**Product: rubber-tracked robot chassis**

**Who needs it**
- Inspection teams and robot developers need a low vehicle for cameras and instruments on turf, gravel and wet concrete.
- Small wheeled carriers bog down, and large tracked ones need a trailer.

**Work**
- Payload 20 kg, on a top area of at least 480 × 520 mm.
- At least 3.5 km/h on the level; turns on the spot.
- Fully loaded: 20° slopes for 15 minutes, 30° for a short ramp.
- Stays put on 30° when power fails.
- 1.5 hours of level driving per charge.

**Size and handling**
- At most 700 mm long, 650 mm wide and 250 mm high.
- At most 35 kg without payload.
- At least 30 mm clear of the ground everywhere between the tracks.
- Two people lift it by the edges of its top, up to 150 N a hand.

**Abuse and weather**
- A kerb strike puts 750 N on any one wheel inside a track.
- Rain, wet grass and dust; 0 to 40 °C.

**Control and connections**
- Driven by radio or by the payload's computer.
- Payload socket: M12, B-coded, 5 poles, with a 24 V class supply, 2 A, and RS-485.
- Charger socket: M12, A-coded, 4 poles.
- Emergency stop to ISO 13850 in a 22 mm panel hole, worked by a flat hand without reaching under anything.

**Service**
- Battery exchanged in the field in 10 minutes with hand tools.
- Track tension set from outside.

**Business**
- 150 vehicles a year.
- Build cost at most €2,500; tooling at most €15,000 in total.
- Processes and suppliers are open.

## Design

## What the slope and the turn ask

I size the drive at the limit: 35 kg plus 20 kg, or 540 N. Drag is taken as 8% of weight, to be tested.

- 20° slope: 540 × sin 20° + 41 = 226 N. At a sprocket pitch radius of 76.4 mm that is 8.6 N m a side.
- 30° ramp: 307 N, or 11.7 N m a side.
- Turning on the spot, friction 0.7: 0.7 × 540 × 0.435 / 4 = 41 N m. Over the 464 mm gauge that is 89 N a track; with drag, 8.4 N m.

Each side gets a 200 W brushless motor of 0.64 N m at 3,000 rpm and a 20:1 worm reducer of about 70% efficiency. That gives 0.64 × 20 × 0.7 = 8.96 N m, and twice that for short peaks. At 150 rpm, 16 pitches of 30 mm a turn give 4.3 km/h.

A 20:1 worm can run backwards, so each motor has a spring brake of 1.3 N m. Holding 30° needs at most 10.3 / 20 = 0.52 N m there.

## Choices that shape the vehicle

| Question | Chosen | Alternative and why it loses |
|---|---|---|
| Drive layout | Worm boxes, motors lengthwise along the walls | In-line gearmotors across the hull: two motors with brakes take 280 of the 328 mm between brackets. Widening to the 650 mm limit leaves 76 mm for each gearhead, uses all the width, and planetary heads cost more |
| Track | One endless moulded belt | Links with bolted pads: 90 a vehicle, 13,500 a year to assemble |
| Wheels | Turned polyethylene | Moulded wheels need two more moulds from a €15,000 budget |
| Rollers | Rigid | Sprung arms add six pivots and springs, for 4 km/h |
| Tensioning | Screw, then clamp | A recoil spring forgives stones but adds a guided, sealed moving unit |
| Hull | Floor and walls bent from one blank | Separate plates add two long floor seams to weld and seal |

## Packing the hull under a low deck

The battery has eight lithium iron phosphate cells, 25.6 V and 20 Ah, or 512 Wh. At half the rated torque the motors deliver 200 W; at 80% efficiency they draw 250 W. Control, brakes and payload take up to 72 W more, so it lasts about 1.6 hours.

It stands between the motors. From the floor's underside at 45 mm, sheet, rib, nut head, tray, squeezed pad, battery and strap reach 188.5 mm. A deck close above that, with its underside at 202 mm, would leave 22 mm over the 180 mm high tracks, too little for a guard and a lifting hand. So its underside is at 232 mm: 10 mm of play over the treads, 5 mm of guard and 37 mm for the hand.

The 295 × 315 mm opening passes the 160 × 210 mm battery. Drivers, contactor and fuses sit behind it on a plate screwed to the rear panel, which takes their heat to the hull.

## Keeping track loads out of the reducer

The sprocket shaft has its own two 6004 bearings, 18 mm apart, in a flanged housing. The sprocket's middle is 34 mm outside the outer bearing. A 750 N kerb strike with 570 N from both runs of the track at peak torque makes 942 N, so that bearing sees 942 × 52 / 18 = 2.7 kN against about 5 kN static rating. The shaft there carries 32 N m in 20 mm diameter, 41 MPa. Its 15 mm nose, 14.5 mm from the sprocket's middle, sees as much, or 62 MPa with the peak torque; even tripled by its shoulder and keyway, that stays below C45's yield of about 340 MPa.

The shaft bears in the reducer only on a 32 mm land at its tip. A 12 mm neck behind it gives to misalignment and carries the 17.9 N m peak at 53 MPa shear. Two 8 mm dowels take the torque into the plastic sprocket: 17,920 / 44 = 407 N each, about 4 MPa on its holes.

## Keeping the belt on and tight

The belt has 45 pitches, 1,350 mm. Its 20 mm wide lugs run in 22 mm grooves in idler and rollers and drive in the sprocket's gaps, which are open sideways under the rims so that dirt can leave.

The idler moves 25 mm: 18 mm in to fit the belt, 7 mm out for wear. An M6 screw, reached through the rear panel, pulls a block inside the wall. The idler's M12 axle clamps everything at 30 N m, or 30 / (0.2 × 0.012) = 12.5 kN. At a friction of 0.1 the wall face alone holds 1,250 N against 570 N, or 942 N in a kerb strike. An O-ring on the slide encloses the wall's slot at both ends of travel.

A 6 mm doubler inside each wall lines up sprocket, rollers and idler. It is bolted in, because welding would warp it.

## How 150 a year are made

| Pieces | Material | Process |
|---|---|---|
| Tub, end panels, deck, hatch, battery tray, strap, electronics plate | 5052 sheet | Laser; bent where needed |
| Doublers | 5052, 6 mm | Laser, then bored and reamed in one set-up |
| Hull flanges, jack anchors | 6061 bar | Sawn, milled where needed, welded |
| Cross ribs, deck beam | 6063 channel | Sawn from one section |
| Tracks | Natural rubber, aramid cord | Press-moulded; tread drafted 15° |
| Sprocket halves, idlers | HDPE | Turned, milled |
| Housings, sleeves, spacers, slides, rollers | 6061 | Turned |
| Reducer brackets | 6061 | Milled |
| Tension blocks, roller rails | 6061 plate | Laser, then milled or drilled |
| Shafts, hubs, axles | C45 | Turned; shaft hardened and ground |
| Hub caps | S355 | Laser |
| Gaskets, pad; legend plate | Foam; acrylic | Laser |
| Track guards | ABS sheet, 5 mm | Sawn, drilled, bent hot |
| Controller board | FR4 | Etched, assembled |

Motors, reducers, drivers, battery, bearings, seals, switches, sockets, the hull's vent and the payload's feet are bought.

## Wiring and the stop

Each driver is limited to 20 A, so with 2.8 A for control, brakes and payload the battery lead carries at most 43 A through a 50 A fuse and the main switch. The contactor passes the drivers' 40 A. Power runs along the right wall and the host lead along the left; none is tied to the deck. Each kind of circuit has its own keyed plug.

One stop contact cuts the contactor coil and the brakes' feed, the other the drivers' enable line. The button's crown stands 6 mm outside the deck's edge and, pressed home, still 1 mm.

## Building it and getting back in

1. Weld and coat the hull with the mounting seats masked.
2. Set doublers and rails, then tension blocks and idlers.
3. Push in the bearing housings; join reducers and motors to them from outside.
4. Fit sprockets, work the belts on with the idlers drawn in, tension them, and screw the track guards to the hull's side flanges.
5. Fit electronics, switches, battery and wiring, then deck and hatch.

Four hatch screws, two strap screws and two plugs free the battery. The drivers lie under the fixed deck, so reaching them means taking off the deck with its six screws.

## Check against the brief

| Target | Verdict |
|---|---|
| Size | Met: 622 × 546 × 246 mm, over treads with the idlers fully out, deck edges and screw heads |
| Mass | 31.5 kg estimated; to be weighed |
| Payload and area | Area met: deck 546 × 600 mm. 20 kg to be tested. Hatch and screw heads stand up to 11 mm proud, so a flat payload base needs feet: four of 12 mm, with screws, are to go in the box but are not in the parts list yet. Loose, the payload could slide off on a slope, so four closed M6 nuts in the deck, outside the hull's gasket, hold the feet; undoing them adds time to a battery exchange. On the nuts' 2 mm heads the feet reach 235 + 2 + 12 = 249 mm, within the 250 allowed |
| Speed | Met in mild air: 4.3 km/h. At 40 °C missed: level driving warms the hull by about 14 K, not counting the sheltered strip of wall above the track guards, and the controller cuts the speed back from 50 °C. Even 3.5 km/h makes about 14 × 3.5 / 4.3 = 11 K, or 51 °C. The hull must shed more heat, enough to keep the controller below 50 °C at that speed; with which fins, or which path from the drivers, has to be worked out and tried |
| 20°, turning | To be tested: with the assumed drag, friction and efficiency they take 8.6 and 8.4 of 8.96 N m, a thin margin. Grippier floors use the peak, and heat builds up over 15 minutes |
| 30° | To be tested: 11.7 N m is within the motor's peak, but the reducer allows 12 only up to 2,800 rpm, so the controller needs a climbing mode, still to be written, chosen by radio or by the payload's computer, that holds the motors to 2,800 rpm |
| Holding on 30° | Brakes met: 1.3 N m against 0.52. Grip to be tested: 30° needs a friction of 0.58 |
| Running time | About 1.6 h; to be tested |
| Ground clearance | Met: 34.6 mm under the roller rails, 45 mm under the floor |
| Lifting | To be tested. At the sides, beside a screw, 150 N × 78 mm on a 156 mm wide strip of deck makes about 50 MPa, and prying puts 150 × 84 / 6 = 2.1 kN on that screw. The middles of the front and rear edges are further from any screw and bend more; the stress there has to be worked out, and the edges stiffened if they would yield. At the sides, fingers reach in above tracks that may start: a plastic guard, which does not screen the antennas, covers each track and leaves 37 mm for the hand. 50 N on the middle of the guard's edge bends it by about 5 of the 10 mm that it stands off the treads; its ends, 100 mm past the last screws, bend further and may touch the treads, so each needs a screw closer by. Stones or mud carried up on the treads can jam under the guard or crack it: to be tested on gravel and turf |
| Kerb strike | To be tested: in each sprocket half, 375 N × 14.5 mm shared by two teeth of 11.6 × 10 mm makes about 14 MPa, and roller axles rely on being tight. Loose, 750 N × 32 mm makes about 515 MPa in their 7.8 mm thread relief, beyond C45's yield, so their tightening torque must be worked out and specified |
| Weather | To be tested. The hull is gasketed. Shut tight, it would draw water past the gaskets as it cools, so a membrane vent in the front panel, under the deck's edge, evens out the pressure. Condensation has no drain; one with a plug must be added in the floor |
| Radio and host control | To be tested with the track guards on; the antennas sit low, inside the track loops |
| Sockets | Both M12 types met; the board's fused 2 A supply and RS-485 to be tested |
| Emergency stop | Reach, hole and colour met. ISO 13850 asks for a yellow background where practicable, and a 33 mm plate would hide behind the 40 mm head. So the legend plate is yellow and 80 mm across, and 20 mm of it show all round. Function to be tested |
| Battery exchange | 10 minutes to be tested |
| Tension from outside | Met: the screw is reached through the rear panel, the axle's head from the side |
| Cost and tooling | Not costed, so neither limit is shown to be kept; parts, work and mould have to be quoted. Worm boxes, sheet-metal hull, turned wheels and a single mould serve them |

Three more points stay open. Without a recoil spring, a stone in a track stalls the motor at its current limit; the controller needs a stall cut-out. The reducer's 18 N m holds only at 1,400 rpm, so full peak torque is for starting and slow turns, and the controller must hold it back at higher speeds. With new belts the stop button is the rearmost point, by 1 mm, so backing into a wall can stop the vehicle; rear buffers that stand out further must be added.

The model that follows doesn't have the better way out for heat that driving at 40 °C asks for, nor the screws nearer the track guards' ends, the floor drain and the rear buffers; these hold up its release.

design.py (build123d, millimetres) builds the pieces and their assembly, and ends with product, the parts list, where each made piece names the folder of its shop programs. Its other words: bodies: what moves as one, the first standing still; joins: how the copies of a body hold; joints: a tree, each at 0 in the pose drawn; couples: gears, screws, belts and cables; rolls: how it runs on the floor; cables: drawn only; order: each copy with the way it comes from, and how far; show: about six seconds of the product at work; along: threaded on before the wire is fixed; carries: the load of its use; yearly: how many are made in a year; spec: the ratings, loads, sizes and flows of such a product; drives: what moves each axis; tools: tool points with their payload. Part 1 of 3:

FILE: design.py
"""Rubber-tracked robot chassis: x to the right, y forward, z up; the stop button is at the rear."""
import math

from build123d import *


SIDES = (-1, 1)  # left, right
CLEAR = {3: 3.4, 4: 4.5, 5: 5.5, 6: 6.6}  # clearance holes, ISO 273
CLINCH = {4: (5.4, 7.9, 2), 6: (8.7, 11, 4)}  # self-clinching nuts: hole, body, height
STANDOFF_D = {3: 4.2, 4: 7.1}  # self-clinching standoffs and their holes
RIVET_HOLE, RIVET_HEAD_D, RIVET_HEAD_T, SEALED_HEAD_T = 9, 13, 1.5, 2  # M6 blind rivet nuts: open, and closed with a seal under the head
DOWEL_D, STOUT_DOWEL_D, DOWEL_L, DOWEL_GRIP = 6, 8, 20, 0.03  # ISO 2338 dowels, and their interference where they are pressed in
LEAD_IN = 0.5
SHEET, THIN_SHEET, PLATE = 3, 2, 6
UP = (Align.CENTER, Align.CENTER, Align.MIN)
DOWN = (Align.CENTER, Align.CENTER, Align.MAX)

# Deck and hatch
DECK_W, DECK_L, DECK_R, DECK_TOP = 546, 600, 25, 235
DECK_Z = DECK_TOP - SHEET
DECK_SCREW_X, DECK_SCREW_PITCH = 180, 243
DECK_THREAD_L, DECK_HOLE_L = 8.5, 10  # blind, so that no water passes the gasket
DECK_SCREWS = [(side * DECK_SCREW_X, k * DECK_SCREW_PITCH) for side in SIDES for k in (-1, 0, 1)]
HATCH_W, HATCH_L, HATCH_R, HATCH_Y, HATCH_EDGE = 330, 350, 7, 85, 7
HATCH_Z = DECK_TOP + SEALED_HEAD_T
HATCH_SCREWS = [(i * (HATCH_W / 2 - HATCH_EDGE), j * (HATCH_L / 2 - HATCH_EDGE)) for i in SIDES for j in SIDES]
PAYLOAD_NUTS = [(i * 210, j * 230) for i in SIDES for j in SIDES]  # for the payload's feet, which are not drawn or listed; outside the hull's gasket
DECK_NUTS = [*[(x, y + HATCH_Y) for x, y in HATCH_SCREWS], *PAYLOAD_NUTS]
OPENING_W, OPENING_L, OPENING_R = 295, 315, 15
HATCH_GASKET_T, HATCH_GASKET_W = 3, 5
BEAM_L, BEAM_Y = 326, -105  # under the deck, along the rear rim of the opening
DECK_GASKET_T, DECK_GASKET_W = 6, 7

# Hull
HULL_W, HULL_Z, HULL_BEND_R = 370, 45, 4
HULL_L = 530
FLANGE_W, FLANGE_T, FLANGE_X = 20, 12, 166  # side flanges, from their inner edge
REBATE_W, REBATE_H = 8, 4  # seat of the deck gasket
END_FLANGE_W, END_FLANGE_T = 15, FLANGE_T - REBATE_H
WALL_TOP = DECK_Z - FLANGE_T
WALL_OUT, WALL_IN, PANEL_IN, FLOOR_Z = HULL_W / 2, HULL_W / 2 - SHEET, HULL_L / 2 - SHEET, HULL_Z + SHEET
FLANGE_L = 2 * (PANEL_IN + END_FLANGE_W)
GUARD_Z, GUARD_T, GUARD_W, GUARD_L = 190, 5, 84, 590  # track guards, 10 above the treads and 37 below the deck, for the lifting hand
GUARD_SCREWS_Y = (-195, -65, 65, 195)
DOUBLER_END, DOUBLER_REAR_STEP, DOUBLER_FRONT_STEP = 256, -92, 180
DOUBLER_LOW, DOUBLER_WAIST, DOUBLER_REAR_TOP, DOUBLER_FRONT_TOP, DOUBLER_R = 56, 84, 104, 128, 8
RIB_L, RIB_W, RIB_H, RIB_T, RIB_PITCH = 300, 30, 20, 2, 124  # cross ribs
RIB_NUT_X = 92

# Rear and front panels
STOP_Z, STOP_HOLE, STOP_SCREW_X = 170, 22.3, 17.5  # 22 mm control unit, IEC 60947-5-1
STOP_NECK, STOP_HEAD_D, STOP_RISE, STOP_RIM, STOP_CROWN = 8, 40, 41, 8, 3  # pressed home, the crown is still 1 outside the deck's edge
STOP_TRAVEL, STOP_DEPTH = 5, 46
LEGEND_D, LEGEND_SCREW_HOLE, LEGEND_T = 80, 8.4, 1  # the screws' heads seat on the panel, inside the plate's holes
PANEL_SCREW_X, PANEL_SCREW_Z = 104, 140
SWITCH_AT, SWITCH_HOLE, NOTCH_W, NOTCH_TOP = (45, 130), 22.3, 3.2, 13  # notched hole, IEC 60947-5-1
CHARGE_AT, HOST_AT, SOCKET_HOLE = (-20, 130), (-70, 130), 16.2  # M12 panel sockets, IEC 61076-2-101
ANTENNA_AT = (-60, 140)  # y and z on each side wall, inside the track's loop
HULL_VENT_AT, HULL_VENT_HOLE = (0, 195), 12.2  # in the front panel

# O-rings: bore, cord; and their grooves by cord: width, depth
SLIDE_RING, AXLE_RING, SWITCH_RING, ANTENNA_RING = (66, 2.5), (17, 1.5), (30, 2), (7, 1.5)
GLAND = {1.5: (2, 1.2), 2: (2.7, 1.5), 2.5: (3.4, 1.9)}

# Track
GAUGE, TRACK_W, TRACK_PITCH, TEETH, BELT_T = 464, 72, 30, 16, 6
TRACK_PITCHES = 45
AXLE_Z, IDLER_Y = 90, -215
ROW_ANGLE = 14  # a tread row of the left track above the level of the idler's axle; the right track is half a pitch on
PITCH_R = TEETH * TRACK_PITCH / (2 * math.pi)
WHEEL_D = 2 * PITCH_R - BELT_T
WHEELBASE = (TRACK_PITCHES - TEETH) / 2 * TRACK_PITCH
TRACK_X, DRIVE_Y = GAUGE / 2, IDLER_Y + WHEELBASE
BAR_L, BAR_H, TREAD_DRAFT = 14, 5, 15
BLOCKS, BLOCK_PITCH, BLOCK_W, BLOCK_L, VENT_D = 4, 18.5, 11.5, 10, 2.5
LOW_RIB_L, LOW_RIB_H = 3, 2
LUG_L, LUG_TIP_L, LUG_W, LUG_TIP_W, LUG_H = 16, 8, 20, 16, 9  # drive and guide lugs
GROOVE_W, GROOVE_H = LUG_W + 2, LUG_H + 1
CORD_W, CORD_T = 33, 1  # two bands of aramid cord on the pitch line, from the belt's edges inward
CORD_OUT = (TRACK_W - CORD_W) / 2

# Bearings: bore, outside, width
DRIVE_BEARING, IDLER_BEARING, ROLLER_BEARING = (20, 42, 12), (17, 35, 10), (12, 28, 8)  # 6004, 6003, 6001

# Reducer of size 030 and motor of frame 60
REDUCER_HALF, REDUCER_FOOT, REDUCER_TOP, REDUCER_NECK, WORM_OFFSET, RATIO = 27, 40, 57, 55, 30, 20
REDUCER_SPIGOT, REDUCER_PCD, REDUCER_THREAD_L, REDUCER_BORE, REDUCER_HUB_L = 55, 65, 11, 14, 63
MOTOR_W, MOTOR_L, BRAKE_L, MOTOR_FLANGE = 60, 105, 35, 8
MOTOR_SPIGOT, MOTOR_PCD, MOTOR_SHAFT, MOTOR_SHAFT_L = 50, 70, 11, 23
MOTOR_OUTLET, MOTOR_LEAD_X, MOTOR_LEAD_UP, BRAKE_LEAD_UP = 95, 12, 37, 18
BRACKET_W, BRACKET_T, BRACKET_R, BRACKET_RECESS, COUNTERBORE_D, COUNTERBORE_H = 80, 12, 20, 2.5, 10.5, 6.5
BRACKET_BORE, BRACKET_DOWEL_HOLE = 51, 6.2  # free of the housing, so that the reducer centres itself on the shaft
BRACKET_X = WALL_IN - PLATE - BRACKET_T
REDUCER_X, MOTOR_Y, MOTOR_Z = BRACKET_X - REDUCER_HALF, DRIVE_Y - REDUCER_NECK, AXLE_Z + WORM_OFFSET

# Drive line, from the reducer outward
HOUSING_SPIGOT, HOUSING_SPIGOT_L, HOUSING_FLANGE_D, HOUSING_FLANGE_T = 50, 16, 82, 6
HOUSING_NOSE_D, HOUSING_PCD, HOUSING_WEB_D, HOUSING_WEB, HOUSING_MOUTH = 52, 68, 30, 2, 5
BORE_CLIP_D, BORE_CLIP_T = 44.5, 1.75  # DIN 472 42 x 1.75
SEAL_D, SEAL_W = 35, 7  # DIN 3760
COLLAR_D, COLLAR_L, SHAFT_END_D, SHAFT_STUB_L, SHAFT_THREAD_L = 25, 6, 15, 62, 16
SHAFT_LAND, QUILL_D, QUILL_R = 32, 12, 1  # the stub bears in the reducer at its tip only; its neck gives to what is out of line
KEY_W, KEY_DEPTH, KEYWAY_DEPTH, REDUCER_KEY_L, HUB_KEY_L = 5, 3, 2.3, 25, 18  # DIN 6885
KEY_SEAT_W = KEY_W - 0.02  # P9
HUB_D, HUB_T, HUB_BOSS_D, HUB_PCD, HUB_CAP_T = 58, 7, 28, 44, 4
HUB_PINCH, HUB_DOWEL_DEPTH = 0.1, 6  # the boss is so much shorter than the two webs, which the cap squeezes
WHEEL_W, SPROCKET_WEB, SPROCKET_RIM_D, SPROCKET_DISC_D, TOOTH_T = 56, 7.5, 132, 96, 10
GAP_PCD, GAP_R, GAP_FLANK, GAP_FLARE, TOOTH_TIP, TOOTH_TIP_R = 116, 5.5, 10, 50, 1, 3  # they clear the path of an entering lug
HOUSING_X = WALL_OUT - HOUSING_SPIGOT_L
HOUSING_SEAT = HOUSING_MOUTH + 2 * DRIVE_BEARING[2] + COLLAR_L
HOUSING_L = HOUSING_SEAT + HOUSING_WEB + SEAL_W + LEAD_IN
DRIVE_BEARINGS_X = (HOUSING_X + HOUSING_MOUTH, HOUSING_X + HOUSING_SEAT - DRIVE_BEARING[2])
HUB_L = HUB_T + 2 * SPROCKET_WEB - HUB_PINCH
HUB_X, HUB_CAP_X = TRACK_X - SPROCKET_WEB - HUB_T, TRACK_X + SPROCKET_WEB
SHAFT_X = HOUSING_X - SHAFT_STUB_L
SHAFT_COLLAR, SHAFT_SHOULDER = DRIVE_BEARINGS_X[1] - COLLAR_L - SHAFT_X, HUB_X - SHAFT_X
SHAFT_L = HUB_CAP_X - 1 - SHAFT_X
SHAFT_KEYS = ((SHAFT_LAND / 2, REDUCER_KEY_L), ((SHAFT_SHOULDER + SHAFT_L) / 2, HUB_KEY_L))  # middle, length

# Idler and tensioner
IDLER_RECESS_D, IDLER_RECESS, IDLER_WEB = 112, 12, 29
IDLER_HOLES, IDLER_HOLE_D, IDLER_HOLE_PCD, IDLER_SKIN = 6, 26, 84, 3  # blind, so that no finger gets through
SLEEVE_D, SLEEVE_LIP_D, SLEEVE_LIP, SLEEVE_NOSE, SLEEVE_BORE = 45, 50, 3, 5.5, 30
SLEEVE_CLIP_D, SLEEVE_CLIP_T = 42.5, 1.75  # DIN 471 45 x 1.75
SPACER_D, SPACER_BORE = 22, 17.5
SLIDE_D, SLIDE_T, SLIDE_BOSS_D, SLIDE_NOSE, SLIDE_RING_Z = 78, 6, 30, 2, 6
IDLER_HEX, IDLER_HEX_L, IDLER_STEP_D, IDLER_STEP_L, IDLER_STUD, IDLER_THREAD_L, IDLER_SHOULDER = 22, 7, 21, 2, 12, 18, 2
TAKE_UP, SLACKEN, SLOT_PLAY, GUIDE_L = 7, 18, 0.4, 90  # travel of the idler, and the way from its axle to the guide pin
SLOT_Y, SLOT_RUN, SLOT_W = IDLER_Y + (SLACKEN - TAKE_UP) / 2, TAKE_UP + SLACKEN, IDLER_STUD + SLOT_PLAY
JACK_X, JACK_Z = 172, 119
JACK_SCREW_L = 90  # threaded to the head
BLOCK_T, BLOCK_BASE_L, BLOCK_BASE_H, BLOCK_LUG_L, BLOCK_LUG_R = 2 * (WALL_IN - JACK_X), 136, 24, 18, 5
BLOCK_AXLE = 30  # from the lug back to the axle
BLOCK_LUG_GAP = 1  # between the lug and the coated wall, so that the block seats on the doubler alone
BLOCK_PIN, BLOCK_Y = GUIDE_L - BLOCK_AXLE, IDLER_Y + BLOCK_AXLE
BLOCK_STEP, BLOCK_TOP = DOUBLER_REAR_TOP - AXLE_Z + 1, JACK_Z - AXLE_Z + 8
ANCHOR_H, ANCHOR_L, ANCHOR_POCKET_H, ANCHOR_POCKET_L = 25, 15, 12, 7  # the jack screw's head lies in the pocket
ANCHOR_Y = ANCHOR_POCKET_L - PANEL_IN
SLEEVE_L = SLEEVE_LIP + IDLER_WEB + SLEEVE_NOSE
SLEEVE_X = TRACK_X - WHEEL_W / 2 + IDLER_RECESS - SLEEVE_LIP
SPACER_L = SLEEVE_L - 2 * IDLER_BEARING[2]
SLIDE_L = SLEEVE_X - WALL_OUT
IDLER_HEAD, IDLER_STUD_L = SLIDE_L + SLEEVE_L, SHEET + BLOCK_T + 1
IDLER_AXLE_L = IDLER_HEAD + IDLER_STEP_L + IDLER_HEX_L

# Rollers
ROLLER_D, ROLLER_W, ROLLER_BORE, ROLLER_PITCH = 60, 48, 25, 85
ROLLER_RECESS_D, ROLLER_RECESS = 54, 10
ROLLER_HUB_L = ROLLER_W - 2 * ROLLER_RECESS
ROLLERS_Y = (-ROLLER_PITCH, 0, ROLLER_PITCH)
ROLLER_Z = AXLE_Z - WHEEL_D / 2 + ROLLER_D / 2
RAIL_L, RAIL_T, RAIL_H, RAIL_Z, RAIL_EAR_R, RAIL_R = 246, 15, 20, 70, 12, 6
RAIL_SCREWS_Y, RAIL_DOWELS_Y = (-115, -42, 42, 115), (-72, 72)  # the screws stand clear of the rollers
DOWEL_DEPTH, DOWEL_SEAT_D = DOWEL_L - SHEET - PLATE + 1, DOWEL_D - DOWEL_GRIP
ROLLER_HEX, ROLLER_HEX_L, ROLLER_STEP_D, ROLLER_STUD, ROLLER_STUD_L = 17, 7, 16, 10, 14.5
SHAFT_CLIP_D, SHAFT_CLIP_T, ROLLER_PLAY = 11.5, 1, 0.1  # DIN 471 12 x 1
ROLLER_X = TRACK_X - ROLLER_W / 2
ROLLER_SEAT = ROLLER_X + ROLLER_RECESS - WALL_OUT - RAIL_T
ROLLER_CLIP = ROLLER_SEAT + ROLLER_HUB_L + ROLLER_PLAY

# Battery
BATTERY_W, BATTERY_L, BATTERY_H, BATTERY_Y, BATTERY_PORT_Z = 160, 210, 110, 75, 85
TRAY_W, TRAY_LIP, TRAY_GAP, TRAY_BEND_R, THIN_BEND_R = 208, 20, 1, 3, 2
TRAY_WINDOW = (110, 150, 15)  # width, length, corner radius
PAD_T, PAD_SQUEEZE, PAD_INSET = 6, 2, 5
STRAP_W, STRAP_FOOT, STRAP_SCREW_X = 30, 24, 96
TRAY_Z = FLOOR_Z + RIB_H + RIVET_HEAD_T
TRAY_TOP = TRAY_Z + SHEET
BATTERY_Z = TRAY_TOP + PAD_T - PAD_SQUEEZE
TRAY_L = BATTERY_L + 2 * (TRAY_GAP + SHEET)
STRAP_SPAN, STRAP_H = BATTERY_W + 2 * (THIN_BEND_R + THIN_SHEET), BATTERY_H + PAD_T - PAD_SQUEEZE + THIN_SHEET
TRAY_SCREWS = [(i * RIB_NUT_X, j * RIB_PITCH / 2) for i in SIDES for j in SIDES]

# Electronics plate and what stands on it
SHELF_W, SHELF_FRONT, SHELF_BACK_TOP, SHELF_R, SHELF_POST_L, SHELF_THREAD_L = 300, -55, 150, 5, 14, 8
SHELF_Z = HULL_Z + SHELF_POST_L
SHELF_TOP = SHELF_Z + THIN_SHEET
SHELF_POSTS = [(side * 60, y) for side in SIDES for y in (-235, -70)]
DRIVER_AT, DRIVER_SIZE, DRIVER_SCREW_PITCH = [(side * 108, -125) for side in SIDES], (75, 118, 33), 110
DRIVER_PORTS = {"supply": (-MOTOR_LEAD_X, -38), "phases": (-MOTOR_LEAD_X, 38), "hall": (MOTOR_LEAD_X, 38), "command": (MOTOR_LEAD_X, -5)}
CONTACTOR_AT, CONTACTOR_SCREW_PITCH, CONTACTOR_H, CONTACTOR_POLE = (0, -222), 56, 50, 12
FUSE_AT, FUSE_SCREW_PITCH, FUSE_H, FUSE_POLE = (108, -222), 66, 26, 20
CONTROL_FUSE_AT, CONTROL_FUSE_SCREW_PITCH, CONTROL_FUSE_H, CONTROL_FUSE_POLE = (50, -198), 40, 20, 11
BAR_AT, BAR_SCREW_PITCH, NEGATIVE_H, BAR_POLES = (0, -165), 76, 18, (-24, -8, 8, 24)
RECEIVER_AT, RECEIVER_SCREW_PITCH, RECEIVER_H = (-108, -222), 58, 15
RECEIVER_PORT_X, RECEIVER_JACKS = 10, ((-14, 6), (-14, -6))
RECEIVER_JACK_D = 4  # MMCX, whose plug passes the wall's hole and the antenna's nut
FOOT_T = 3  # mounting feet of these units
SHELF_NUTS = [(x, y + side * DRIVER_SCREW_PITCH / 2) for x, y in DRIVER_AT for side in SIDES] + [
    (x + side * pitch / 2, y)
    for (x, y), pitch in ((CONTACTOR_AT, CONTACTOR_SCREW_PITCH), (FUSE_AT, FUSE_SCREW_PITCH), (CONTROL_FUSE_AT, CONTROL_FUSE_SCREW_PITCH),
                          (BAR_AT, BAR_SCREW_PITCH), (RECEIVER_AT, RECEIVER_SCREW_PITCH))
    for side in SIDES
]
PLUGS = {"supply": (16, 10), "phases": (21, 9), "hall": (14, 11), "command": (23, 7), "radio": (8, 4), "charge": (11, 6)}  # each circuit has its own
SOCKET_H, PLUG_L, PLUG_GRIP = 7, 15, 0.04
PLUS_PIN = 4  # from the middle of every power plug toward its keyed corner; minus lies opposite
CLIPS_Y, CLIP_Z, CLIP_OUT = (-120, -20, 80, 180), 174, 8  # cable clips on the side walls

# Controller board
BOARD_W, BOARD_L, BOARD_T, BOARD_R, BOARD_Y, BOARD_POST_L, BOARD_HOLE_D = 100, 76, 1.6, 3, -100, 12, 3.2
BOARD_HOLES = [(i * (BOARD_W / 2 - 4.5), j * (BOARD_L / 2 - 4.5)) for i in SIDES for j in SIDES]
BOARD_Z = SHELF_Z + BOARD_POST_L
BOARD_PORTS = {  # middles of its keyed headers
    "supply": (-31, -31), "coil": (-8, -31), "stop": (10, -31), "radio": (29, -31),
    "left driver": (-44, 2), "right driver": (44, 2), "left brake": (-28, 31), "right brake": (28, 31), "host": (-44, -18),
}


def circle_of(count, pcd, start=0):
    """Points evenly spaced on a circle."""
    return [(pcd / 2 * math.cos(a), pcd / 2 * math.sin(a)) for a in (math.radians(start + 360 * k / count) for k in range(count))]


HOUSING_SCREWS, REDUCER_SCREWS = circle_of(4, HOUSING_PCD, 45), circle_of(4, REDUCER_PCD)
HUB_SCREWS, MOTOR_SCREWS = circle_of(4, HUB_PCD, 45), circle_of(4, MOTOR_PCD, 45)
HUB_DOWELS, HOUSING_DOWELS = circle_of(2, HUB_PCD, 90), circle_of(8, HOUSING_PCD, 157.5)[:2]


def chamfered(corners):
    """The points (diameter, z) of a turned outline; a third number chamfers that corner."""
    points = []
    for k, (d, z, *chamfer_size) in enumerate(corners):
        if not chamfer_size:
            points.append((d, z))
            continue
        for other in (corners[k - 1], corners[(k + 1) % len(corners)]):
            share = chamfer_size[0] / math.hypot((other[0] - d) / 2, other[1] - z)
            points.append((d + (other[0] - d) * share, z + (other[1] - z) * share))
    return points


def half_section(corners):
    """The sketch from which a turned piece is revolved about Z."""
    with BuildSketch(Plane.XZ) as section:
        with BuildLine():
            Polyline(*[(d / 2, z) for d, z in chamfered(corners)], close=True)
        make_face()
    return section.sketch


def face_groove(ring):
    """The sketch of the groove for an O-ring in a flat face."""
    bore, cord = ring
    with BuildSketch() as groove:
        Circle(bore / 2 + GLAND[cord][0])
        Circle(bore / 2, mode=Mode.SUBTRACT)
    return groove.sketch


def bent_strip(plane, corners, thickness, radius):
    """The section of a sheet whose right-hand face runs through the corners, with square bends of that inner radius."""
    points = [Vector(*p) for p in corners]
    left = [Vector(-(b - a).Y, (b - a).X).normalized() * thickness for a, b in zip(points, points[1:])]
    other = [p + u + v for p, u, v in zip(points, [Vector(), *left], [*left, Vector()])]
    with BuildSketch(plane) as section:
        with BuildLine():
            Polyline(*points, *reversed(other), close=True)
        make_face()
        for k in range(1, len(points) - 1):
            inner, outer = (other[k], points[k]) if left[k - 1].cross(left[k]).Z > 0 else (points[k], other[k])
            fillet(section.vertices().sort_by_distance(inner)[0], radius)
            fillet(section.vertices().sort_by_distance(outer)[0], radius + thickness)
    return section.sketch


# ---------------------------------------------------------------- hull


def wall_openings():
    """What is cut from each side wall, in the product's y and z."""
    with BuildSketch() as openings:
        with Locations((DRIVE_Y, AXLE_Z)):
            Circle(HOUSING_SPIGOT / 2 + 0.5)
            with Locations(*HOUSING_SCREWS, *HOUSING_DOWELS):
                Circle(CLEAR[6] / 2)
        with Locations(*[(y, RAIL_Z) for y in (*RAIL_SCREWS_Y, *RAIL_DOWELS_Y)], ANTENNA_AT):
            Circle(CLEAR[6] / 2)
        with Locations((SLOT_Y, AXLE_Z)):
            SlotOverall(SLOT_RUN + IDLER_STUD + SLOT_PLAY / 2, SLOT_W)  # the idler's axle stops at the ends
    return openings.sketch


def make_hull_tub():
    height = WALL_TOP - HULL_Z
    section = bent_strip(Plane.XZ, [(-WALL_OUT, height), (-WALL_OUT, 0), (WALL_OUT, 0), (WALL_OUT, height)], SHEET, HULL_BEND_R)
    openings = Plane.YZ * Pos(0, -HULL_Z) * wall_openings()
    with BuildPart() as tub:
        extrude(section, PANEL_IN, both=True)
        extrude(openings, HULL_W, both=True, mode=Mode.SUBTRACT)
        with Locations(*SHELF_POSTS):
            Cylinder(STANDOFF_D[4] / 2, SHEET, align=UP, mode=Mode.SUBTRACT)
    return tub.part


def panel(holes):
    """An end panel with holes (x, height above the floor, diameter)."""
    with BuildPart() as plate:
        with BuildSketch() as outline:
            Rectangle(HULL_W, WALL_TOP - HULL_Z, align=(Align.CENTER, Align.MIN))
            fillet(outline.vertices().group_by(Axis.Y)[0], HULL_BEND_R + SHEET)
            for x, z, d in holes:
                with Locations((x, z - HULL_Z)):
                    Circle(d / 2, mode=Mode.SUBTRACT)
        extrude(amount=SHEET)
    return plate.part


def make_rear_panel():
    pairs = ((STOP_SCREW_X, STOP_Z, CLEAR[4]), (PANEL_SCREW_X, PANEL_SCREW_Z, CLEAR[6]), (JACK_X, JACK_Z, CLEAR[6]))
    return panel([(0, STOP_Z, STOP_HOLE), *[(side * x, z, d) for x, z, d in pairs for side in SIDES]])


def make_front_panel():
    drilled = panel([(*SWITCH_AT, SWITCH_HOLE), (*CHARGE_AT, SOCKET_HOLE), (*HOST_AT, SOCKET_HOLE), (*HULL_VENT_AT, HULL_VENT_HOLE)])
    with BuildPart() as plate:
        add(drilled)
        with Locations((SWITCH_AT[0], SWITCH_AT[1] - HULL_Z)):
            Box(NOTCH_W, NOTCH_TOP, SHEET, align=(Align.CENTER, Align.MIN, Align.MIN), mode=Mode.SUBTRACT)  # keeps the switch from turning
    return plate.part


def make_side_flange():
    with BuildPart() as flange:
        Box(FLANGE_L, FLANGE_W, FLANGE_T, align=(Align.CENTER, Align.MIN, Align.MIN))
        with Locations((0, 0, FLANGE_T)):
            Box(FLANGE_L, REBATE_W, REBATE_H, align=(Align.CENTER, Align.MIN, Align.MAX), mode=Mode.SUBTRACT)
        with Locations((0, DECK_SCREW_X - FLANGE_X, FLANGE_T)):
            with GridLocations(DECK_SCREW_PITCH, 0, 3, 1):
                Hole(6 / 2, DECK_THREAD_L)  # M6
                Hole(5 / 2, DECK_HOLE_L)
        with Locations(*[Location(Plane((y, FLANGE_W, FLANGE_T / 2), x_dir=(1, 0, 0), z_dir=(0, 1, 0))) for y in GUARD_SCREWS_Y]):
            Hole(4 / 2, DECK_THREAD_L)  # M4, for the track guard
            Hole(3.3 / 2, DECK_HOLE_L)
    return flange.part


def make_end_flange():
    with BuildPart() as flange:
        Box(2 * FLANGE_X, END_FLANGE_W, END_FLANGE_T, align=UP)
    return flange.part


def make_doubler():
    """Backs the wall and lines up sprocket, rollers and idler, whose screws clamp it to the coated hull; origin on the drive axis."""
    corners = [(-DOUBLER_END, DOUBLER_LOW), (DOUBLER_END, DOUBLER_LOW), (DOUBLER_END, DOUBLER_FRONT_TOP), (DOUBLER_FRONT_STEP, DOUBLER_FRONT_TOP),
               (DOUBLER_FRONT_STEP, DOUBLER_WAIST), (DOUBLER_REAR_STEP, DOUBLER_WAIST), (DOUBLER_REAR_STEP, DOUBLER_REAR_TOP), (-DOUBLER_END, DOUBLER_REAR_TOP)]
    with BuildPart() as doubler:
        with BuildSketch() as outline:
            Polygon(*[(y - DRIVE_Y, z - AXLE_Z) for y, z in corners], align=None)
            fillet(outline.vertices(), DOUBLER_R)
            with Locations((SLOT_Y - DRIVE_Y, 0)):
                SlotCenterToCenter(SLOT_RUN, SLOT_W + 1, mode=Mode.SUBTRACT)
                with Locations((GUIDE_L, 0)):
                    SlotCenterToCenter(SLOT_RUN + 1, STOUT_DOWEL_D + SLOT_PLAY, mode=Mode.SUBTRACT)  # for the guide pin
        extrude(amount=PLATE)
        Hole(HOUSING_SPIGOT / 2)
        with Locations(*HOUSING_SCREWS, *HOUSING_DOWELS):
            Hole(CLEAR[6] / 2)
        with Locations(*[(y - DRIVE_Y, RAIL_Z - AXLE_Z) for y in RAIL_SCREWS_Y]):
            Hole(CLINCH[6][0] / 2)
        with Locations(*[(y - DRIVE_Y, RAIL_Z - AXLE_Z) for y in RAIL_DOWELS_Y]):
            Hole(DOWEL_D / 2)
    return doubler.part


def make_jack_anchor():
    """A fork in the hull's corner that takes the pull of the jack screw's head; origin under the head, the wall at +X."""
    with BuildPart() as anchor:
        with BuildSketch(Plane.XY.offset(-ANCHOR_POCKET_L)):
            Rectangle(BLOCK_T, ANCHOR_H)
            with Locations((-BLOCK_T / 2, 0)):
                SlotCenterToCenter(BLOCK_T, CLEAR[6], mode=Mode.SUBTRACT)
        extrude(amount=ANCHOR_L)
        Box(BLOCK_T, ANCHOR_POCKET_H, ANCHOR_POCKET_L, align=DOWN, mode=Mode.SUBTRACT)
    return anchor.part


def channel_section():
    """Its back lies at z = 0."""
    with BuildSketch(Plane.YZ) as section:
        Rectangle(RIB_W, RIB_H, align=(Align.CENTER, Align.MIN))
        with Locations((0, RIB_T)):
            Rectangle(RIB_W - 2 * RIB_T, RIB_H, align=(Align.CENTER, Align.MIN), mode=Mode.SUBTRACT)
    return section.sketch


def make_cross_rib():
    """A channel whose back carries the battery tray; both legs are welded to the floor."""
    with BuildPart() as rib:
        extrude(channel_section(), RIB_L / 2, both=True)
        with Locations(*[(side * RIB_NUT_X, 0) for side in SIDES]):
            Hole(RIVET_HOLE / 2)
    return rib.part


def make_deck_beam():
    """A channel bonded under the deck, so that the payload does not bend the rim away from the hatch."""
    with BuildPart() as beam:
        extrude(channel_section(), BEAM_L / 2, both=True)
    return beam.part


def make_deck():
    with BuildPart() as deck:
        with BuildSketch():
            RectangleRounded(DECK_W, DECK_L, DECK_R)
            with Locations(*DECK_SCREWS):
                Circle(CLEAR[6] / 2, mode=Mode.SUBTRACT)
            with Locations((0, HATCH_Y)):
                RectangleRounded(OPENING_W, OPENING_L, OPENING_R, mode=Mode.SUBTRACT)
                with Locations(*HATCH_SCREWS):
                    Circle(RIVET_HOLE / 2, mode=Mode.SUBTRACT)
            with Locations(*PAYLOAD_NUTS):
                Circle(RIVET_HOLE / 2, mode=Mode.SUBTRACT)
        extrude(amount=SHEET)
    return deck.part


def make_hatch():
    with BuildPart() as hatch:
        with BuildSketch():
            RectangleRounded(HATCH_W, HATCH_L, HATCH_R)
            with Locations(*HATCH_SCREWS):
                Circle(CLEAR[6] / 2, mode=Mode.SUBTRACT)
        extrude(amount=SHEET)
    return hatch.part


def make_deck_gasket():
    """Soft EPDM foam, drawn free; it is squeezed by a third in the flanges' rebate."""
    with BuildPart() as gasket:
        with BuildSketch():
            RectangleRounded(2 * (FLANGE_X + DECK_GASKET_W), 2 * (HULL_L / 2 + DECK_GASKET_W), 3)
            RectangleRounded(2 * FLANGE_X, HULL_L, 1, mode=Mode.SUBTRACT)
        extrude(amount=DECK_GASKET_T)
    return gasket.part


def make_hatch_gasket():
    """Soft EPDM foam, drawn free; it is squeezed by a third when the hatch seats on the rivet nuts, and narrow, so that it hardly bows the hatch."""
    with BuildPart() as gasket:
        with BuildSketch():
            for margin, mode in ((1 + HATCH_GASKET_W, Mode.ADD), (1, Mode.SUBTRACT)):
                RectangleRounded(OPENING_W + 2 * margin, OPENING_L + 2 * margin, OPENING_R + margin, mode=mode)
        extrude(amount=HATCH_GASKET_T)
    return gasket.part


def make_legend_plate():
    """Stuck to the rear panel behind the stop button's head; origin on the button's axis."""
    with BuildPart() as plate:
        with BuildSketch():
            Circle(LEGEND_D / 2)
            Circle(STOP_HOLE / 2, mode=Mode.SUBTRACT)
            with Locations(*[(side * STOP_SCREW_X, 0) for side in SIDES]):
                Circle(LEGEND_SCREW_HOLE / 2, mode=Mode.SUBTRACT)
        extrude(amount=LEGEND_T)
    return plate.part


def make_track_guard():
    """Keeps a lifting hand off the track; its upright leg lies against the side flange at x = 0, X points outward."""
    section = bent_strip(Plane.XZ, [(0, DECK_Z - 1 - GUARD_Z), (0, 0), (GUARD_W, 0)], GUARD_T, GUARD_T)
    with BuildPart() as guard:
        extrude(section, GUARD_L / 2, both=True)
        fillet(guard.edges().filter_by(Axis.Z).group_by(Axis.X)[-1], DECK_R)
        with Locations(*[Plane.YZ * Pos(y, WALL_TOP + FLANGE_T / 2 - GUARD_Z) for y in GUARD_SCREWS_Y]):
            Hole(CLEAR[4] / 2)
    return guard.part


# ---------------------------------------------------------------- track


def on_track(run):
    """The place on the belt's pitch line, so far up and forward from its rear tip: X along the belt, Z outward."""
    quarter = math.pi * PITCH_R / 2
    half, run = divmod(run + quarter, 2 * quarter + WHEELBASE)
    angle = math.radians(270) - min(run, 2 * quarter) / PITCH_R
    normal = Vector(math.cos(angle), math.sin(angle))
    place = Vector(max(run - 2 * quarter, 0) - WHEELBASE / 2, 0) + normal * PITCH_R
    return Rot(0, 0, 180 * half) * Location(Plane(place, x_dir=(normal.Y, -normal.X, 0), z_dir=normal))


def tread_row():
    """A cross bar with its four blocks, and the lug inside the belt."""
    lean, bar_top, tip = math.tan(math.radians(TREAD_DRAFT)), BELT_T / 2 + BAR_H, AXLE_Z - PITCH_R
    flare, lug_root = 2 * lean * (tip - bar_top), 1 + 2 / LUG_H
    with BuildPart() as row:
        with BuildSketch(Plane.XZ):
            Trapezoid(BAR_L + 2 * lean * bar_top, bar_top, 90 - TREAD_DRAFT, align=(Align.CENTER, Align.MIN))
        extrude(amount=TRACK_W / 2, both=True)
        with BuildSketch(Plane.XY.offset(bar_top)):
            with GridLocations(0, BLOCK_PITCH, 1, BLOCKS):
                Rectangle(BLOCK_L + flare, BLOCK_W + flare)
        extrude(amount=tip - bar_top, taper=TREAD_DRAFT)
        with Locations((0, 0, tip)):
            with GridLocations(0, BLOCK_PITCH, 1, BLOCKS):
                Cone(0, VENT_D / 2, VENT_D / 4, align=DOWN, mode=Mode.SUBTRACT)  # marks of the mould's vents
        with Locations(Location((0, 0, 2 - BELT_T / 2), (-90, 0, 0))):
            root_l, root_w = LUG_TIP_L + (LUG_L - LUG_TIP_L) * lug_root, LUG_TIP_W + (LUG_W - LUG_TIP_W) * lug_root
            Wedge(root_l, LUG_H + 2, root_w, (root_l - LUG_TIP_L) / 2, (root_w - LUG_TIP_W) / 2, (root_l + LUG_TIP_L) / 2, (root_w + LUG_TIP_W) / 2,
                  align=(Align.CENTER, Align.MIN, Align.CENTER))
    return row.part


def low_rib():
    with BuildPart() as rib:
        with BuildSketch(Plane.XZ):
            Trapezoid(LOW_RIB_L + 2 * (LOW_RIB_H + 1) / math.tan(math.radians(60)), LOW_RIB_H + 1, 60, align=(Align.CENTER, Align.MIN))
        extrude(amount=TRACK_W / 2, both=True)
    return rib.part


DRIVE_TURN = {-1: 180 / TEETH - ROW_ANGLE, 1: -ROW_ANGLE}  # where each sprocket's pockets meet its track's lugs
ROWS = [math.radians(ROW_ANGLE) * PITCH_R + k * TRACK_PITCH for k in range(TRACK_PITCHES)]


def make_track_cord():
    """22 turns of dipped aramid cord, wound endless. Two bands have an EA of 300 kN, so the peak pull adds 0.02 to a pitch. The turns are one band"""
    with BuildPart() as cord:
        with BuildSketch():
            SlotCenterToCenter(WHEELBASE, 2 * PITCH_R + CORD_T)
            SlotCenterToCenter(WHEELBASE, 2 * PITCH_R - CORD_T, mode=Mode.SUBTRACT)
        extrude(amount=CORD_W / 2, both=True)
    return cord.part


def make_track():
    """An endless belt of natural rubber, cured round its cord: X along the vehicle, Y up, Z across."""
    row, rib, cord = tread_row(), low_rib(), make_track_cord()
    with BuildPart() as track:
        with BuildSketch():
            SlotCenterToCenter(WHEELBASE, WHEEL_D + 2 * BELT_T)
            SlotCenterToCenter(WHEELBASE, WHEEL_D, mode=Mode.SUBTRACT)
        extrude(amount=TRACK_W / 2, both=True)
        with Locations(*[on_track(run) for run in ROWS]):
            add(row)
        with Locations(*[on_track(run + TRACK_PITCH / 2) * Pos(0, 0, BELT_T / 2 - 1) for run in ROWS]):
            add(rib)
        with Locations(*[(0, 0, side * CORD_OUT) for side in SIDES]):
            add(cord, mode=Mode.SUBTRACT)
    return track.part


# ---------------------------------------------------------------- drive line

SPROCKET_SECTION = [
    (HUB_BOSS_D, 0, LEAD_IN), (WHEEL_D, 0), (WHEEL_D, WHEEL_W / 2, 1.5), (SPROCKET_RIM_D, WHEEL_W / 2, 1), (SPROCKET_RIM_D, TOOTH_T),
    (SPROCKET_DISC_D, TOOTH_T), (SPROCKET_DISC_D - 2 * (TOOTH_T - SPROCKET_WEB), SPROCKET_WEB), (HUB_BOSS_D, SPROCKET_WEB, LEAD_IN),
]


def tooth_gap():
    """The gap for one lug, on +X: a round root, flanks that widen outward, and rounded tips; it runs out past the rim."""
    flank, flare, run_out = math.radians(GAP_FLANK), math.radians(GAP_FLARE), 7
    root = (GAP_PCD / 2 - GAP_R * math.sin(flank), GAP_R * math.cos(flank))
    tip = (WHEEL_D / 2 - TOOTH_TIP, root[1] + (WHEEL_D / 2 - TOOTH_TIP - root[0]) * math.tan(flank))
    half = [root, tip, (tip[0] + run_out, tip[1] + run_out * math.tan(flare))]
    with BuildSketch() as gap:
        with BuildLine():
            Polyline(*half, *[(x, -y) for x, y in reversed(half)])
            ThreePointArc(root, (GAP_PCD / 2 - GAP_R, 0), (root[0], -root[1]))
        make_face()
        fillet(gap.vertices().group_by(Axis.X)[-2], TOOTH_TIP_R)
    return gap.sketch


def make_sprocket_half():
    """Two halves meet at z = 0: a toothed disc between two rims that carry and guide the belt. The gaps are open under the rims, where dirt leaves."""
    gap = tooth_gap()
    with BuildPart() as half:
        revolve(half_section(SPROCKET_SECTION), Axis.Z)
        with BuildSketch():
            with PolarLocations(0, TEETH):
                add(gap)
        extrude(amount=GROOVE_W / 2, mode=Mode.SUBTRACT)
        with Locations(*HUB_SCREWS):
            Hole(CLEAR[6] / 2)
        with Locations(*HUB_DOWELS):
            Hole(STOUT_DOWEL_D / 2)  # the dowels carry the torque
    return half.part


HUB_SECTION = [
    (SHAFT_END_D, 0, LEAD_IN), (HUB_D, 0, LEAD_IN), (HUB_D, HUB_T, LEAD_IN), (HUB_BOSS_D - 0.1, HUB_T),
    (HUB_BOSS_D - 0.1, HUB_L, 1), (SHAFT_END_D, HUB_L, LEAD_IN),
]


def make_hub():
    with BuildPart() as hub:
        revolve(half_section(HUB_SECTION), Axis.Z)
        Box(SHAFT_END_D / 2 + KEYWAY_DEPTH, KEY_W, HUB_L, align=(Align.MIN, Align.CENTER, Align.MIN), mode=Mode.SUBTRACT)
        with Locations(*HUB_SCREWS):
            Hole(6 / 2)  # M6
        with Locations(*HUB_DOWELS):
            Hole((STOUT_DOWEL_D - DOWEL_GRIP) / 2)
    return hub.part


def make_hub_cap():
    """Spreads the four screws' load over the sprocket and holds the hub on its shaft."""
    with BuildPart() as cap:
        with BuildSketch():
            Circle(HUB_D / 2)
            with Locations((0, 0), *HUB_SCREWS):
                Circle(CLEAR[6] / 2, mode=Mode.SUBTRACT)
        extrude(amount=HUB_CAP_T)
    return cap.part


SHAFT_SEAT_D = DRIVE_BEARING[0] + 0.01  # k6
SHAFT_STUB_D, SHAFT_NOSE_D = REDUCER_BORE - 0.02, SHAFT_END_D - 0.02  # g6


def shaft_section(stock=0):
    """The drive shaft, with grinding stock on the diameter of its seats."""
    seat, stub, nose = SHAFT_SEAT_D + stock, SHAFT_STUB_D + stock, SHAFT_NOSE_D + stock
    return [
        (0, 0), (stub, 0, 1), (stub, SHAFT_STUB_L), (seat, SHAFT_STUB_L, 1), (seat, SHAFT_COLLAR), (COLLAR_D, SHAFT_COLLAR, 0.3),
        (COLLAR_D, SHAFT_COLLAR + COLLAR_L, 0.3), (seat, SHAFT_COLLAR + COLLAR_L), (seat, SHAFT_SHOULDER, LEAD_IN), (nose, SHAFT_SHOULDER),
        (nose, SHAFT_L, LEAD_IN), (0, SHAFT_L),
    ]


def make_drive_shaft():
    with BuildPart() as shaft:
        revolve(half_section(shaft_section()), Axis.Z)
        with BuildSketch(Plane.XZ):
            with Locations((QUILL_D / 2 + QUILL_R, (SHAFT_LAND + SHAFT_STUB_L) / 2)):
                SlotOverall(SHAFT_STUB_L - SHAFT_LAND, 2 * QUILL_R, rotation=90)
        revolve(axis=Axis.Z, mode=Mode.SUBTRACT)
        for d, (middle, length) in zip((REDUCER_BORE, SHAFT_END_D), SHAFT_KEYS):
            with BuildSketch(Plane.YZ.offset(d / 2 - KEY_DEPTH)):
                with Locations((0, middle)):
                    SlotOverall(length, KEY_SEAT_W, rotation=90)
            extrude(amount=KEY_DEPTH, mode=Mode.SUBTRACT)
        with Locations((0, 0, SHAFT_L)):
            Hole(6 / 2, SHAFT_THREAD_L)  # M6
            Hole(5 / 2, SHAFT_THREAD_L + 4)
    return shaft.part


HOUSING_SECTION = [
    (DRIVE_BEARING[1], 0, LEAD_IN), (HOUSING_SPIGOT - 0.04, 0, 1), (HOUSING_SPIGOT - 0.04, HOUSING_SPIGOT_L), (HOUSING_FLANGE_D, HOUSING_SPIGOT_L, LEAD_IN),
    (HOUSING_FLANGE_D, HOUSING_SPIGOT_L + HOUSING_FLANGE_T, LEAD_IN), (HOUSING_NOSE_D, HOUSING_SPIGOT_L + HOUSING_FLANGE_T), (HOUSING_NOSE_D, HOUSING_L, 1),
    (SEAL_D, HOUSING_L, LEAD_IN), (SEAL_D, HOUSING_SEAT + HOUSING_WEB), (HOUSING_WEB_D, HOUSING_SEAT + HOUSING_WEB),
    (HOUSING_WEB_D, HOUSING_SEAT), (DRIVE_BEARING[1], HOUSING_SEAT),
]


def make_bearing_housing():
    with BuildPart() as housing:
        revolve(half_section(HOUSING_SECTION), Axis.Z)
        with Locations((0, 0, HOUSING_MOUTH)):
            Cylinder(BORE_CLIP_D / 2, BORE_CLIP_T + 0.1, align=DOWN, mode=Mode.SUBTRACT)
        with Locations(*HOUSING_SCREWS):
            Hole(CLEAR[6] / 2)
        with Locations(*HOUSING_DOWELS):
            Hole(DOWEL_SEAT_D / 2)
    return housing.part


def make_reducer_bracket():
    """The reducer lies against z = 0, the wall doubler against the other face; it passes the worm's heat to the hull."""
    bore = [(0, 0), (REDUCER_SPIGOT + 2 * LEAD_IN, 0), (REDUCER_SPIGOT, LEAD_IN), (REDUCER_SPIGOT, BRACKET_RECESS), (BRACKET_BORE, BRACKET_RECESS),
            (BRACKET_BORE, BRACKET_T - LEAD_IN), (BRACKET_BORE + 2 * LEAD_IN, BRACKET_T), (0, BRACKET_T)]
    with BuildPart() as bracket:
        with BuildSketch():
            RectangleRounded(BRACKET_W, BRACKET_W, BRACKET_R)
        extrude(amount=BRACKET_T)
        revolve(half_section(bore), Axis.Z, mode=Mode.SUBTRACT)
        with Locations(*HOUSING_SCREWS):
            Hole(6 / 2)  # M6
        with Locations(*HOUSING_DOWELS):
            Hole(BRACKET_DOWEL_HOLE / 2)
        with Locations(*[(x, y, BRACKET_T) for x, y in REDUCER_SCREWS]):
            CounterBoreHole(CLEAR[6] / 2, COUNTERBORE_D / 2, COUNTERBORE_H)
    return bracket.part


# ---------------------------------------------------------------- idlers and rollers


def grooved_rim(d, width, edge):
    """The outside of a wheel whose groove guides the track's lugs."""
    near, far = (width - GROOVE_W) / 2, (width + GROOVE_W) / 2
    return [(d, 0, edge), (d, near), (d - 2 * GROOVE_H, near), (d - 2 * GROOVE_H, far), (d, far), (d, width, edge)]


IDLER_SECTION = [
    (SLEEVE_D, IDLER_RECESS, LEAD_IN), (IDLER_RECESS_D, IDLER_RECESS), (IDLER_RECESS_D, 0, 1), *grooved_rim(WHEEL_D, WHEEL_W, 1.5),
    (IDLER_RECESS_D, WHEEL_W, 1), (IDLER_RECESS_D, IDLER_RECESS + IDLER_WEB), (SLEEVE_D, IDLER_RECESS + IDLER_WEB, LEAD_IN),
]


def make_idler():
    with BuildPart() as idler:
        revolve(half_section(IDLER_SECTION), Axis.Z)
        with PolarLocations(IDLER_HOLE_PCD / 2, IDLER_HOLES):
            Cylinder(IDLER_HOLE_D / 2, IDLER_RECESS + IDLER_WEB - IDLER_SKIN, align=UP, mode=Mode.SUBTRACT)
    return idler.part


def bearing_seats(outside, bore, near, far, width):
    """A bore with a bearing seat at each end, from the far end back."""
    return [(outside, far, LEAD_IN), (outside, far - width), (bore, far - width), (bore, near + width), (outside, near + width), (outside, near, LEAD_IN)]


# The sleeve is knurled along its seat and pressed into the idler, which lies between its lip and a circlip.
# The teeth rise 0.5 over this diameter and cut a spline that stays in mesh when the bore has grown by 0.3, at 60 C; they are not drawn
SLEEVE_FIT_D = SLEEVE_D + 0.08
SLEEVE_SEAT_D = IDLER_BEARING[1] - 0.02  # N7
SLEEVE_SECTION = [
    (SLEEVE_LIP_D, 0, LEAD_IN), (SLEEVE_LIP_D, SLEEVE_LIP), (SLEEVE_FIT_D, SLEEVE_LIP), (SLEEVE_FIT_D, SLEEVE_L, 1),
    *bearing_seats(SLEEVE_SEAT_D, SLEEVE_BORE, 0, SLEEVE_L, IDLER_BEARING[2]),
]


def make_idler_sleeve():
    with BuildPart() as sleeve:
        revolve(half_section(SLEEVE_SECTION), Axis.Z)
        with BuildSketch(Plane.XY.offset(SLEEVE_LIP + IDLER_WEB)):
            Circle(SLEEVE_LIP_D / 2)
            Circle(SLEEVE_CLIP_D / 2, mode=Mode.SUBTRACT)
        extrude(amount=SLEEVE_CLIP_T + 0.1, mode=Mode.SUBTRACT)
    return sleeve.part


SPACER_SECTION = [(SPACER_BORE, 0), (SPACER_D, 0, 0.3), (SPACER_D, SPACER_L, 0.3), (SPACER_BORE, SPACER_L)]


def make_idler_spacer():
    with BuildPart() as spacer:
        revolve(half_section(SPACER_SECTION), Axis.Z)
    return spacer.part


RELIEF = {10: (7.8, 3)}  # thread reliefs: diameter, width


def stud(d, length):
    """A threaded end below z = 0, with its relief under the shoulder."""
    root, width = RELIEF[d]
    return [(0, -length), (d, -length, 1), (d, -width), (root, -width), (root, 0)]


IDLER_JOURNAL_D = IDLER_BEARING[0] - 0.01  # g6
IDLER_AXLE_SECTION = [
    (0, -IDLER_STUD_L), (IDLER_STUD, -IDLER_STUD_L, 1.2), (IDLER_STUD, IDLER_SHOULDER), (IDLER_JOURNAL_D, IDLER_SHOULDER, 1), (IDLER_JOURNAL_D, IDLER_HEAD),
    (IDLER_STEP_D, IDLER_HEAD), (IDLER_STEP_D, IDLER_AXLE_L), (0, IDLER_AXLE_L),
]


def make_idler_axle():
    """A bolt turned from hexagon bar, with the wall's outer face at z = 0. From outside, at 30 N m, it clamps inner rings, slide, wall and doubler to the tension block."""
    with BuildPart() as axle:
        revolve(half_section(IDLER_AXLE_SECTION), Axis.Z)
        with BuildSketch(Plane.XY.offset(IDLER_AXLE_L)):
            RegularPolygon(IDLER_HEX / 2, 6, major_radius=False)
        extrude(amount=-IDLER_HEX_L)
    return axle.part


SLIDE_SECTION = [
    (IDLER_BEARING[0], 0, LEAD_IN), (SLIDE_D, 0, LEAD_IN), (SLIDE_D, SLIDE_T, 1), (SLIDE_BOSS_D, SLIDE_T, 3), (SLIDE_BOSS_D, SLIDE_L - SLIDE_NOSE, 1),
    (SPACER_D, SLIDE_L - SLIDE_NOSE), (SPACER_D, SLIDE_L), (IDLER_BEARING[0], SLIDE_L, 0.3),
]


def make_idler_slide():
    """Lies against the wall at z = 0. One O-ring encloses the wall's slot over the whole travel, the other seals the axle."""
    groove, (width, depth) = face_groove(SLIDE_RING), GLAND[AXLE_RING[1]]
    with BuildPart() as slide:
        revolve(half_section(SLIDE_SECTION), Axis.Z)
        extrude(groove, GLAND[SLIDE_RING[1]][1], mode=Mode.SUBTRACT)
        with Locations((0, 0, SLIDE_RING_Z)):
            Cylinder(AXLE_RING[0] / 2 + depth, width, mode=Mode.SUBTRACT)
    return slide.part


def tension_block_outline():
    half = [(BLOCK_BASE_L / 2, -BLOCK_BASE_H / 2), (BLOCK_BASE_L / 2, BLOCK_BASE_H / 2), (BLOCK_LUG_L / 2, BLOCK_BASE_H / 2), (BLOCK_LUG_L / 2, BLOCK_TOP)]
    with BuildSketch() as outline:
        Polygon(*half, *[(-x, y) for x, y in reversed(half)], align=None)
        fillet(outline.vertices().filter_by(lambda v: v.Y < BLOCK_TOP), BLOCK_LUG_R + 0.5)
        fillet(outline.vertices().group_by(Axis.Y)[-1], 1)
    return outline.sketch

def make_tension_block():
    """The nut of the idler's axle; its lug, above the doubler, is the jack screw's nut. Both ends are alike, so that it serves either side."""
    outline = tension_block_outline()
    with BuildPart() as block:
        extrude(outline, BLOCK_T)
        with Locations((0, BLOCK_STEP, BLOCK_T)):
            Box(BLOCK_BASE_L, 2 * BLOCK_STEP, PLATE, align=(Align.CENTER, Align.MAX, Align.MAX), mode=Mode.SUBTRACT)
            Box(BLOCK_BASE_L, BLOCK_TOP, BLOCK_LUG_GAP, align=(Align.CENTER, Align.MIN, Align.MAX), mode=Mode.SUBTRACT)
        with GridLocations(2 * BLOCK_AXLE, 0, 2, 1):
            Hole(IDLER_STUD / 2)  # M12
        with GridLocations(2 * BLOCK_PIN, 0, 2, 1):
            Hole((STOUT_DOWEL_D - DOWEL_GRIP) / 2)
        with Locations(Plane.YZ * Pos(JACK_Z - AXLE_Z, BLOCK_T / 2)):
            Hole(6 / 2)  # M6
    return block.part


ROLLER_SEAT_D = ROLLER_BEARING[1] - 0.02  # N7, still tight at 60 C; the circlip shuts the roller in between its bearings
ROLLER_SECTION = [
    *grooved_rim(ROLLER_D, ROLLER_W, 1), (ROLLER_RECESS_D, ROLLER_W, LEAD_IN), (ROLLER_RECESS_D, ROLLER_W - ROLLER_RECESS),
    *bearing_seats(ROLLER_SEAT_D, ROLLER_BORE, ROLLER_RECESS, ROLLER_W - ROLLER_RECESS, ROLLER_BEARING[2]),
    (ROLLER_RECESS_D, ROLLER_RECESS), (ROLLER_RECESS_D, 0, LEAD_IN),
]


def make_roller():
    with BuildPart() as roller:
        revolve(half_section(ROLLER_SECTION), Axis.Z)
    return roller.part


ROLLER_JOURNAL_D, ROLLER_AXLE_L = ROLLER_BEARING[0] - 0.01, ROLLER_CLIP + 3  # g6


def make_roller_axle():
    """Turned from hexagon bar; its collar seats on the rail at z = 0."""
    with BuildPart() as axle:
        revolve(half_section([
            *stud(ROLLER_STUD, ROLLER_STUD_L), (ROLLER_STEP_D, 0), (ROLLER_STEP_D, ROLLER_SEAT), (ROLLER_JOURNAL_D, ROLLER_SEAT),
            (ROLLER_JOURNAL_D, ROLLER_CLIP), (SHAFT_CLIP_D, ROLLER_CLIP), (SHAFT_CLIP_D, ROLLER_CLIP + SHAFT_CLIP_T + 0.1),
            (ROLLER_JOURNAL_D, ROLLER_CLIP + SHAFT_CLIP_T + 0.1), (ROLLER_JOURNAL_D, ROLLER_AXLE_L, LEAD_IN), (0, ROLLER_AXLE_L),
        ]), Axis.Z)
        with BuildSketch():
            RegularPolygon(ROLLER_HEX / 2, 6, major_radius=False)
        extrude(amount=ROLLER_HEX_L)
    return axle.part


def rail_outline():
    with BuildSketch() as outline:
        Rectangle(RAIL_L, RAIL_H)
        with Locations(*[(y, (ROLLER_Z - RAIL_Z) / 2) for y in ROLLERS_Y]):
            Rectangle(2 * RAIL_EAR_R, RAIL_Z - ROLLER_Z)
        with Locations(*[(y, ROLLER_Z - RAIL_Z) for y in ROLLERS_Y]):
            Circle(RAIL_EAR_R)
        fillet(outline.vertices().filter_by(lambda v: v.Y > -RAIL_H / 2 - 1 and abs(v.X) < RAIL_L / 2), RAIL_R)
        fillet(outline.vertices().filter_by(lambda v: abs(v.X) > RAIL_L / 2 - 1), 1.5)
    return outline.sketch


def make_roller_rail():
    """Lies against the wall at z = 0; its ears reach below the hull."""
    outline = rail_outline()
    with BuildPart() as rail:
        extrude(outline, RAIL_T)
        with Locations(*[(y, ROLLER_Z - RAIL_Z) for y in ROLLERS_Y]):
            Hole(ROLLER_STUD / 2)  # M10
        with Locations(*[(y, 0) for y in RAIL_SCREWS_Y]):
            Hole(CLEAR[6] / 2)
        with Locations(*[(y, 0) for y in RAIL_DOWELS_Y]):
            Hole(DOWEL_SEAT_D / 2)
    return rail.part


# ---------------------------------------------------------------- trays and board


def make_battery_tray():
    section = bent_strip(Plane.YZ, [(-TRAY_L / 2, TRAY_LIP), (-TRAY_L / 2, 0), (TRAY_L / 2, 0), (TRAY_L / 2, TRAY_LIP)], SHEET, TRAY_BEND_R)
    with BuildPart() as tray:
        extrude(section, TRAY_W / 2, both=True)
        with BuildSketch():
            RectangleRounded(*TRAY_WINDOW)
        extrude(amount=SHEET, mode=Mode.SUBTRACT)
        with Locations(*TRAY_SCREWS):
            Hole(CLEAR[6] / 2)
        with GridLocations(2 * STRAP_SCREW_X, 0, 2, 1):
            Hole(CLINCH[4][0] / 2)
    return tray.part


def make_battery_pad():
    """EPDM foam of 15 kPa, drawn free; the strap squeezes it by a third, with four times the battery's weight."""
    with BuildPart() as pad:
        with BuildSketch():
            RectangleRounded(BATTERY_W - 2 * PAD_INSET, BATTERY_L - 2 * PAD_INSET, 5)
            RectangleRounded(*TRAY_WINDOW, mode=Mode.SUBTRACT)
        extrude(amount=PAD_T)
    return pad.part


def make_battery_strap():
    inside, top = STRAP_SPAN / 2 - THIN_SHEET, STRAP_H - THIN_SHEET
    half = [(inside, top), (inside, 0), (inside + STRAP_FOOT, 0)]
    section = bent_strip(Plane.XZ, [*[(-x, z) for x, z in reversed(half)], *half], THIN_SHEET, THIN_BEND_R)
    with BuildPart() as strap:
        extrude(section, STRAP_W / 2, both=True)
        with GridLocations(2 * STRAP_SCREW_X, 0, 2, 1):
            Hole(CLEAR[4] / 2)
    return strap.part


def make_electronics_plate():
    """Its upright leg is screwed to the rear panel and passes the drivers' heat to the hull."""
    section = bent_strip(Plane.YZ, [(-PANEL_IN, SHELF_BACK_TOP - SHELF_Z), (-PANEL_IN, 0), (SHELF_FRONT, 0)], THIN_SHEET, THIN_BEND_R)
    with BuildPart() as plate:
        extrude(section, SHELF_W / 2, both=True)
        fillet(plate.edges().filter_by(Axis.Z).group_by(Axis.Y)[-1] + plate.edges().filter_by(Axis.Y).group_by(Axis.Z)[-1], SHELF_R)
        with Locations(*SHELF_POSTS):
            Hole(CLEAR[4] / 2)
        with Locations(*SHELF_NUTS):
            Hole(CLINCH[4][0] / 2)
        with Locations(*[(x, y + BOARD_Y) for x, y in BOARD_HOLES]):
            Hole(STANDOFF_D[3] / 2)
        with Locations(*[Plane.XZ * Pos(side * PANEL_SCREW_X, PANEL_SCREW_Z - SHELF_Z) for side in SIDES]):
            Hole(CLINCH[6][0] / 2, HULL_L)
    return plate.part


def make_controller_board():
    with BuildPart() as board:
        with BuildSketch():
            RectangleRounded(BOARD_W, BOARD_L, BOARD_R)
            with Locations(*BOARD_HOLES):
                Circle(BOARD_HOLE_D / 2, mode=Mode.SUBTRACT)
        extrude(amount=BOARD_T)
    return board.part
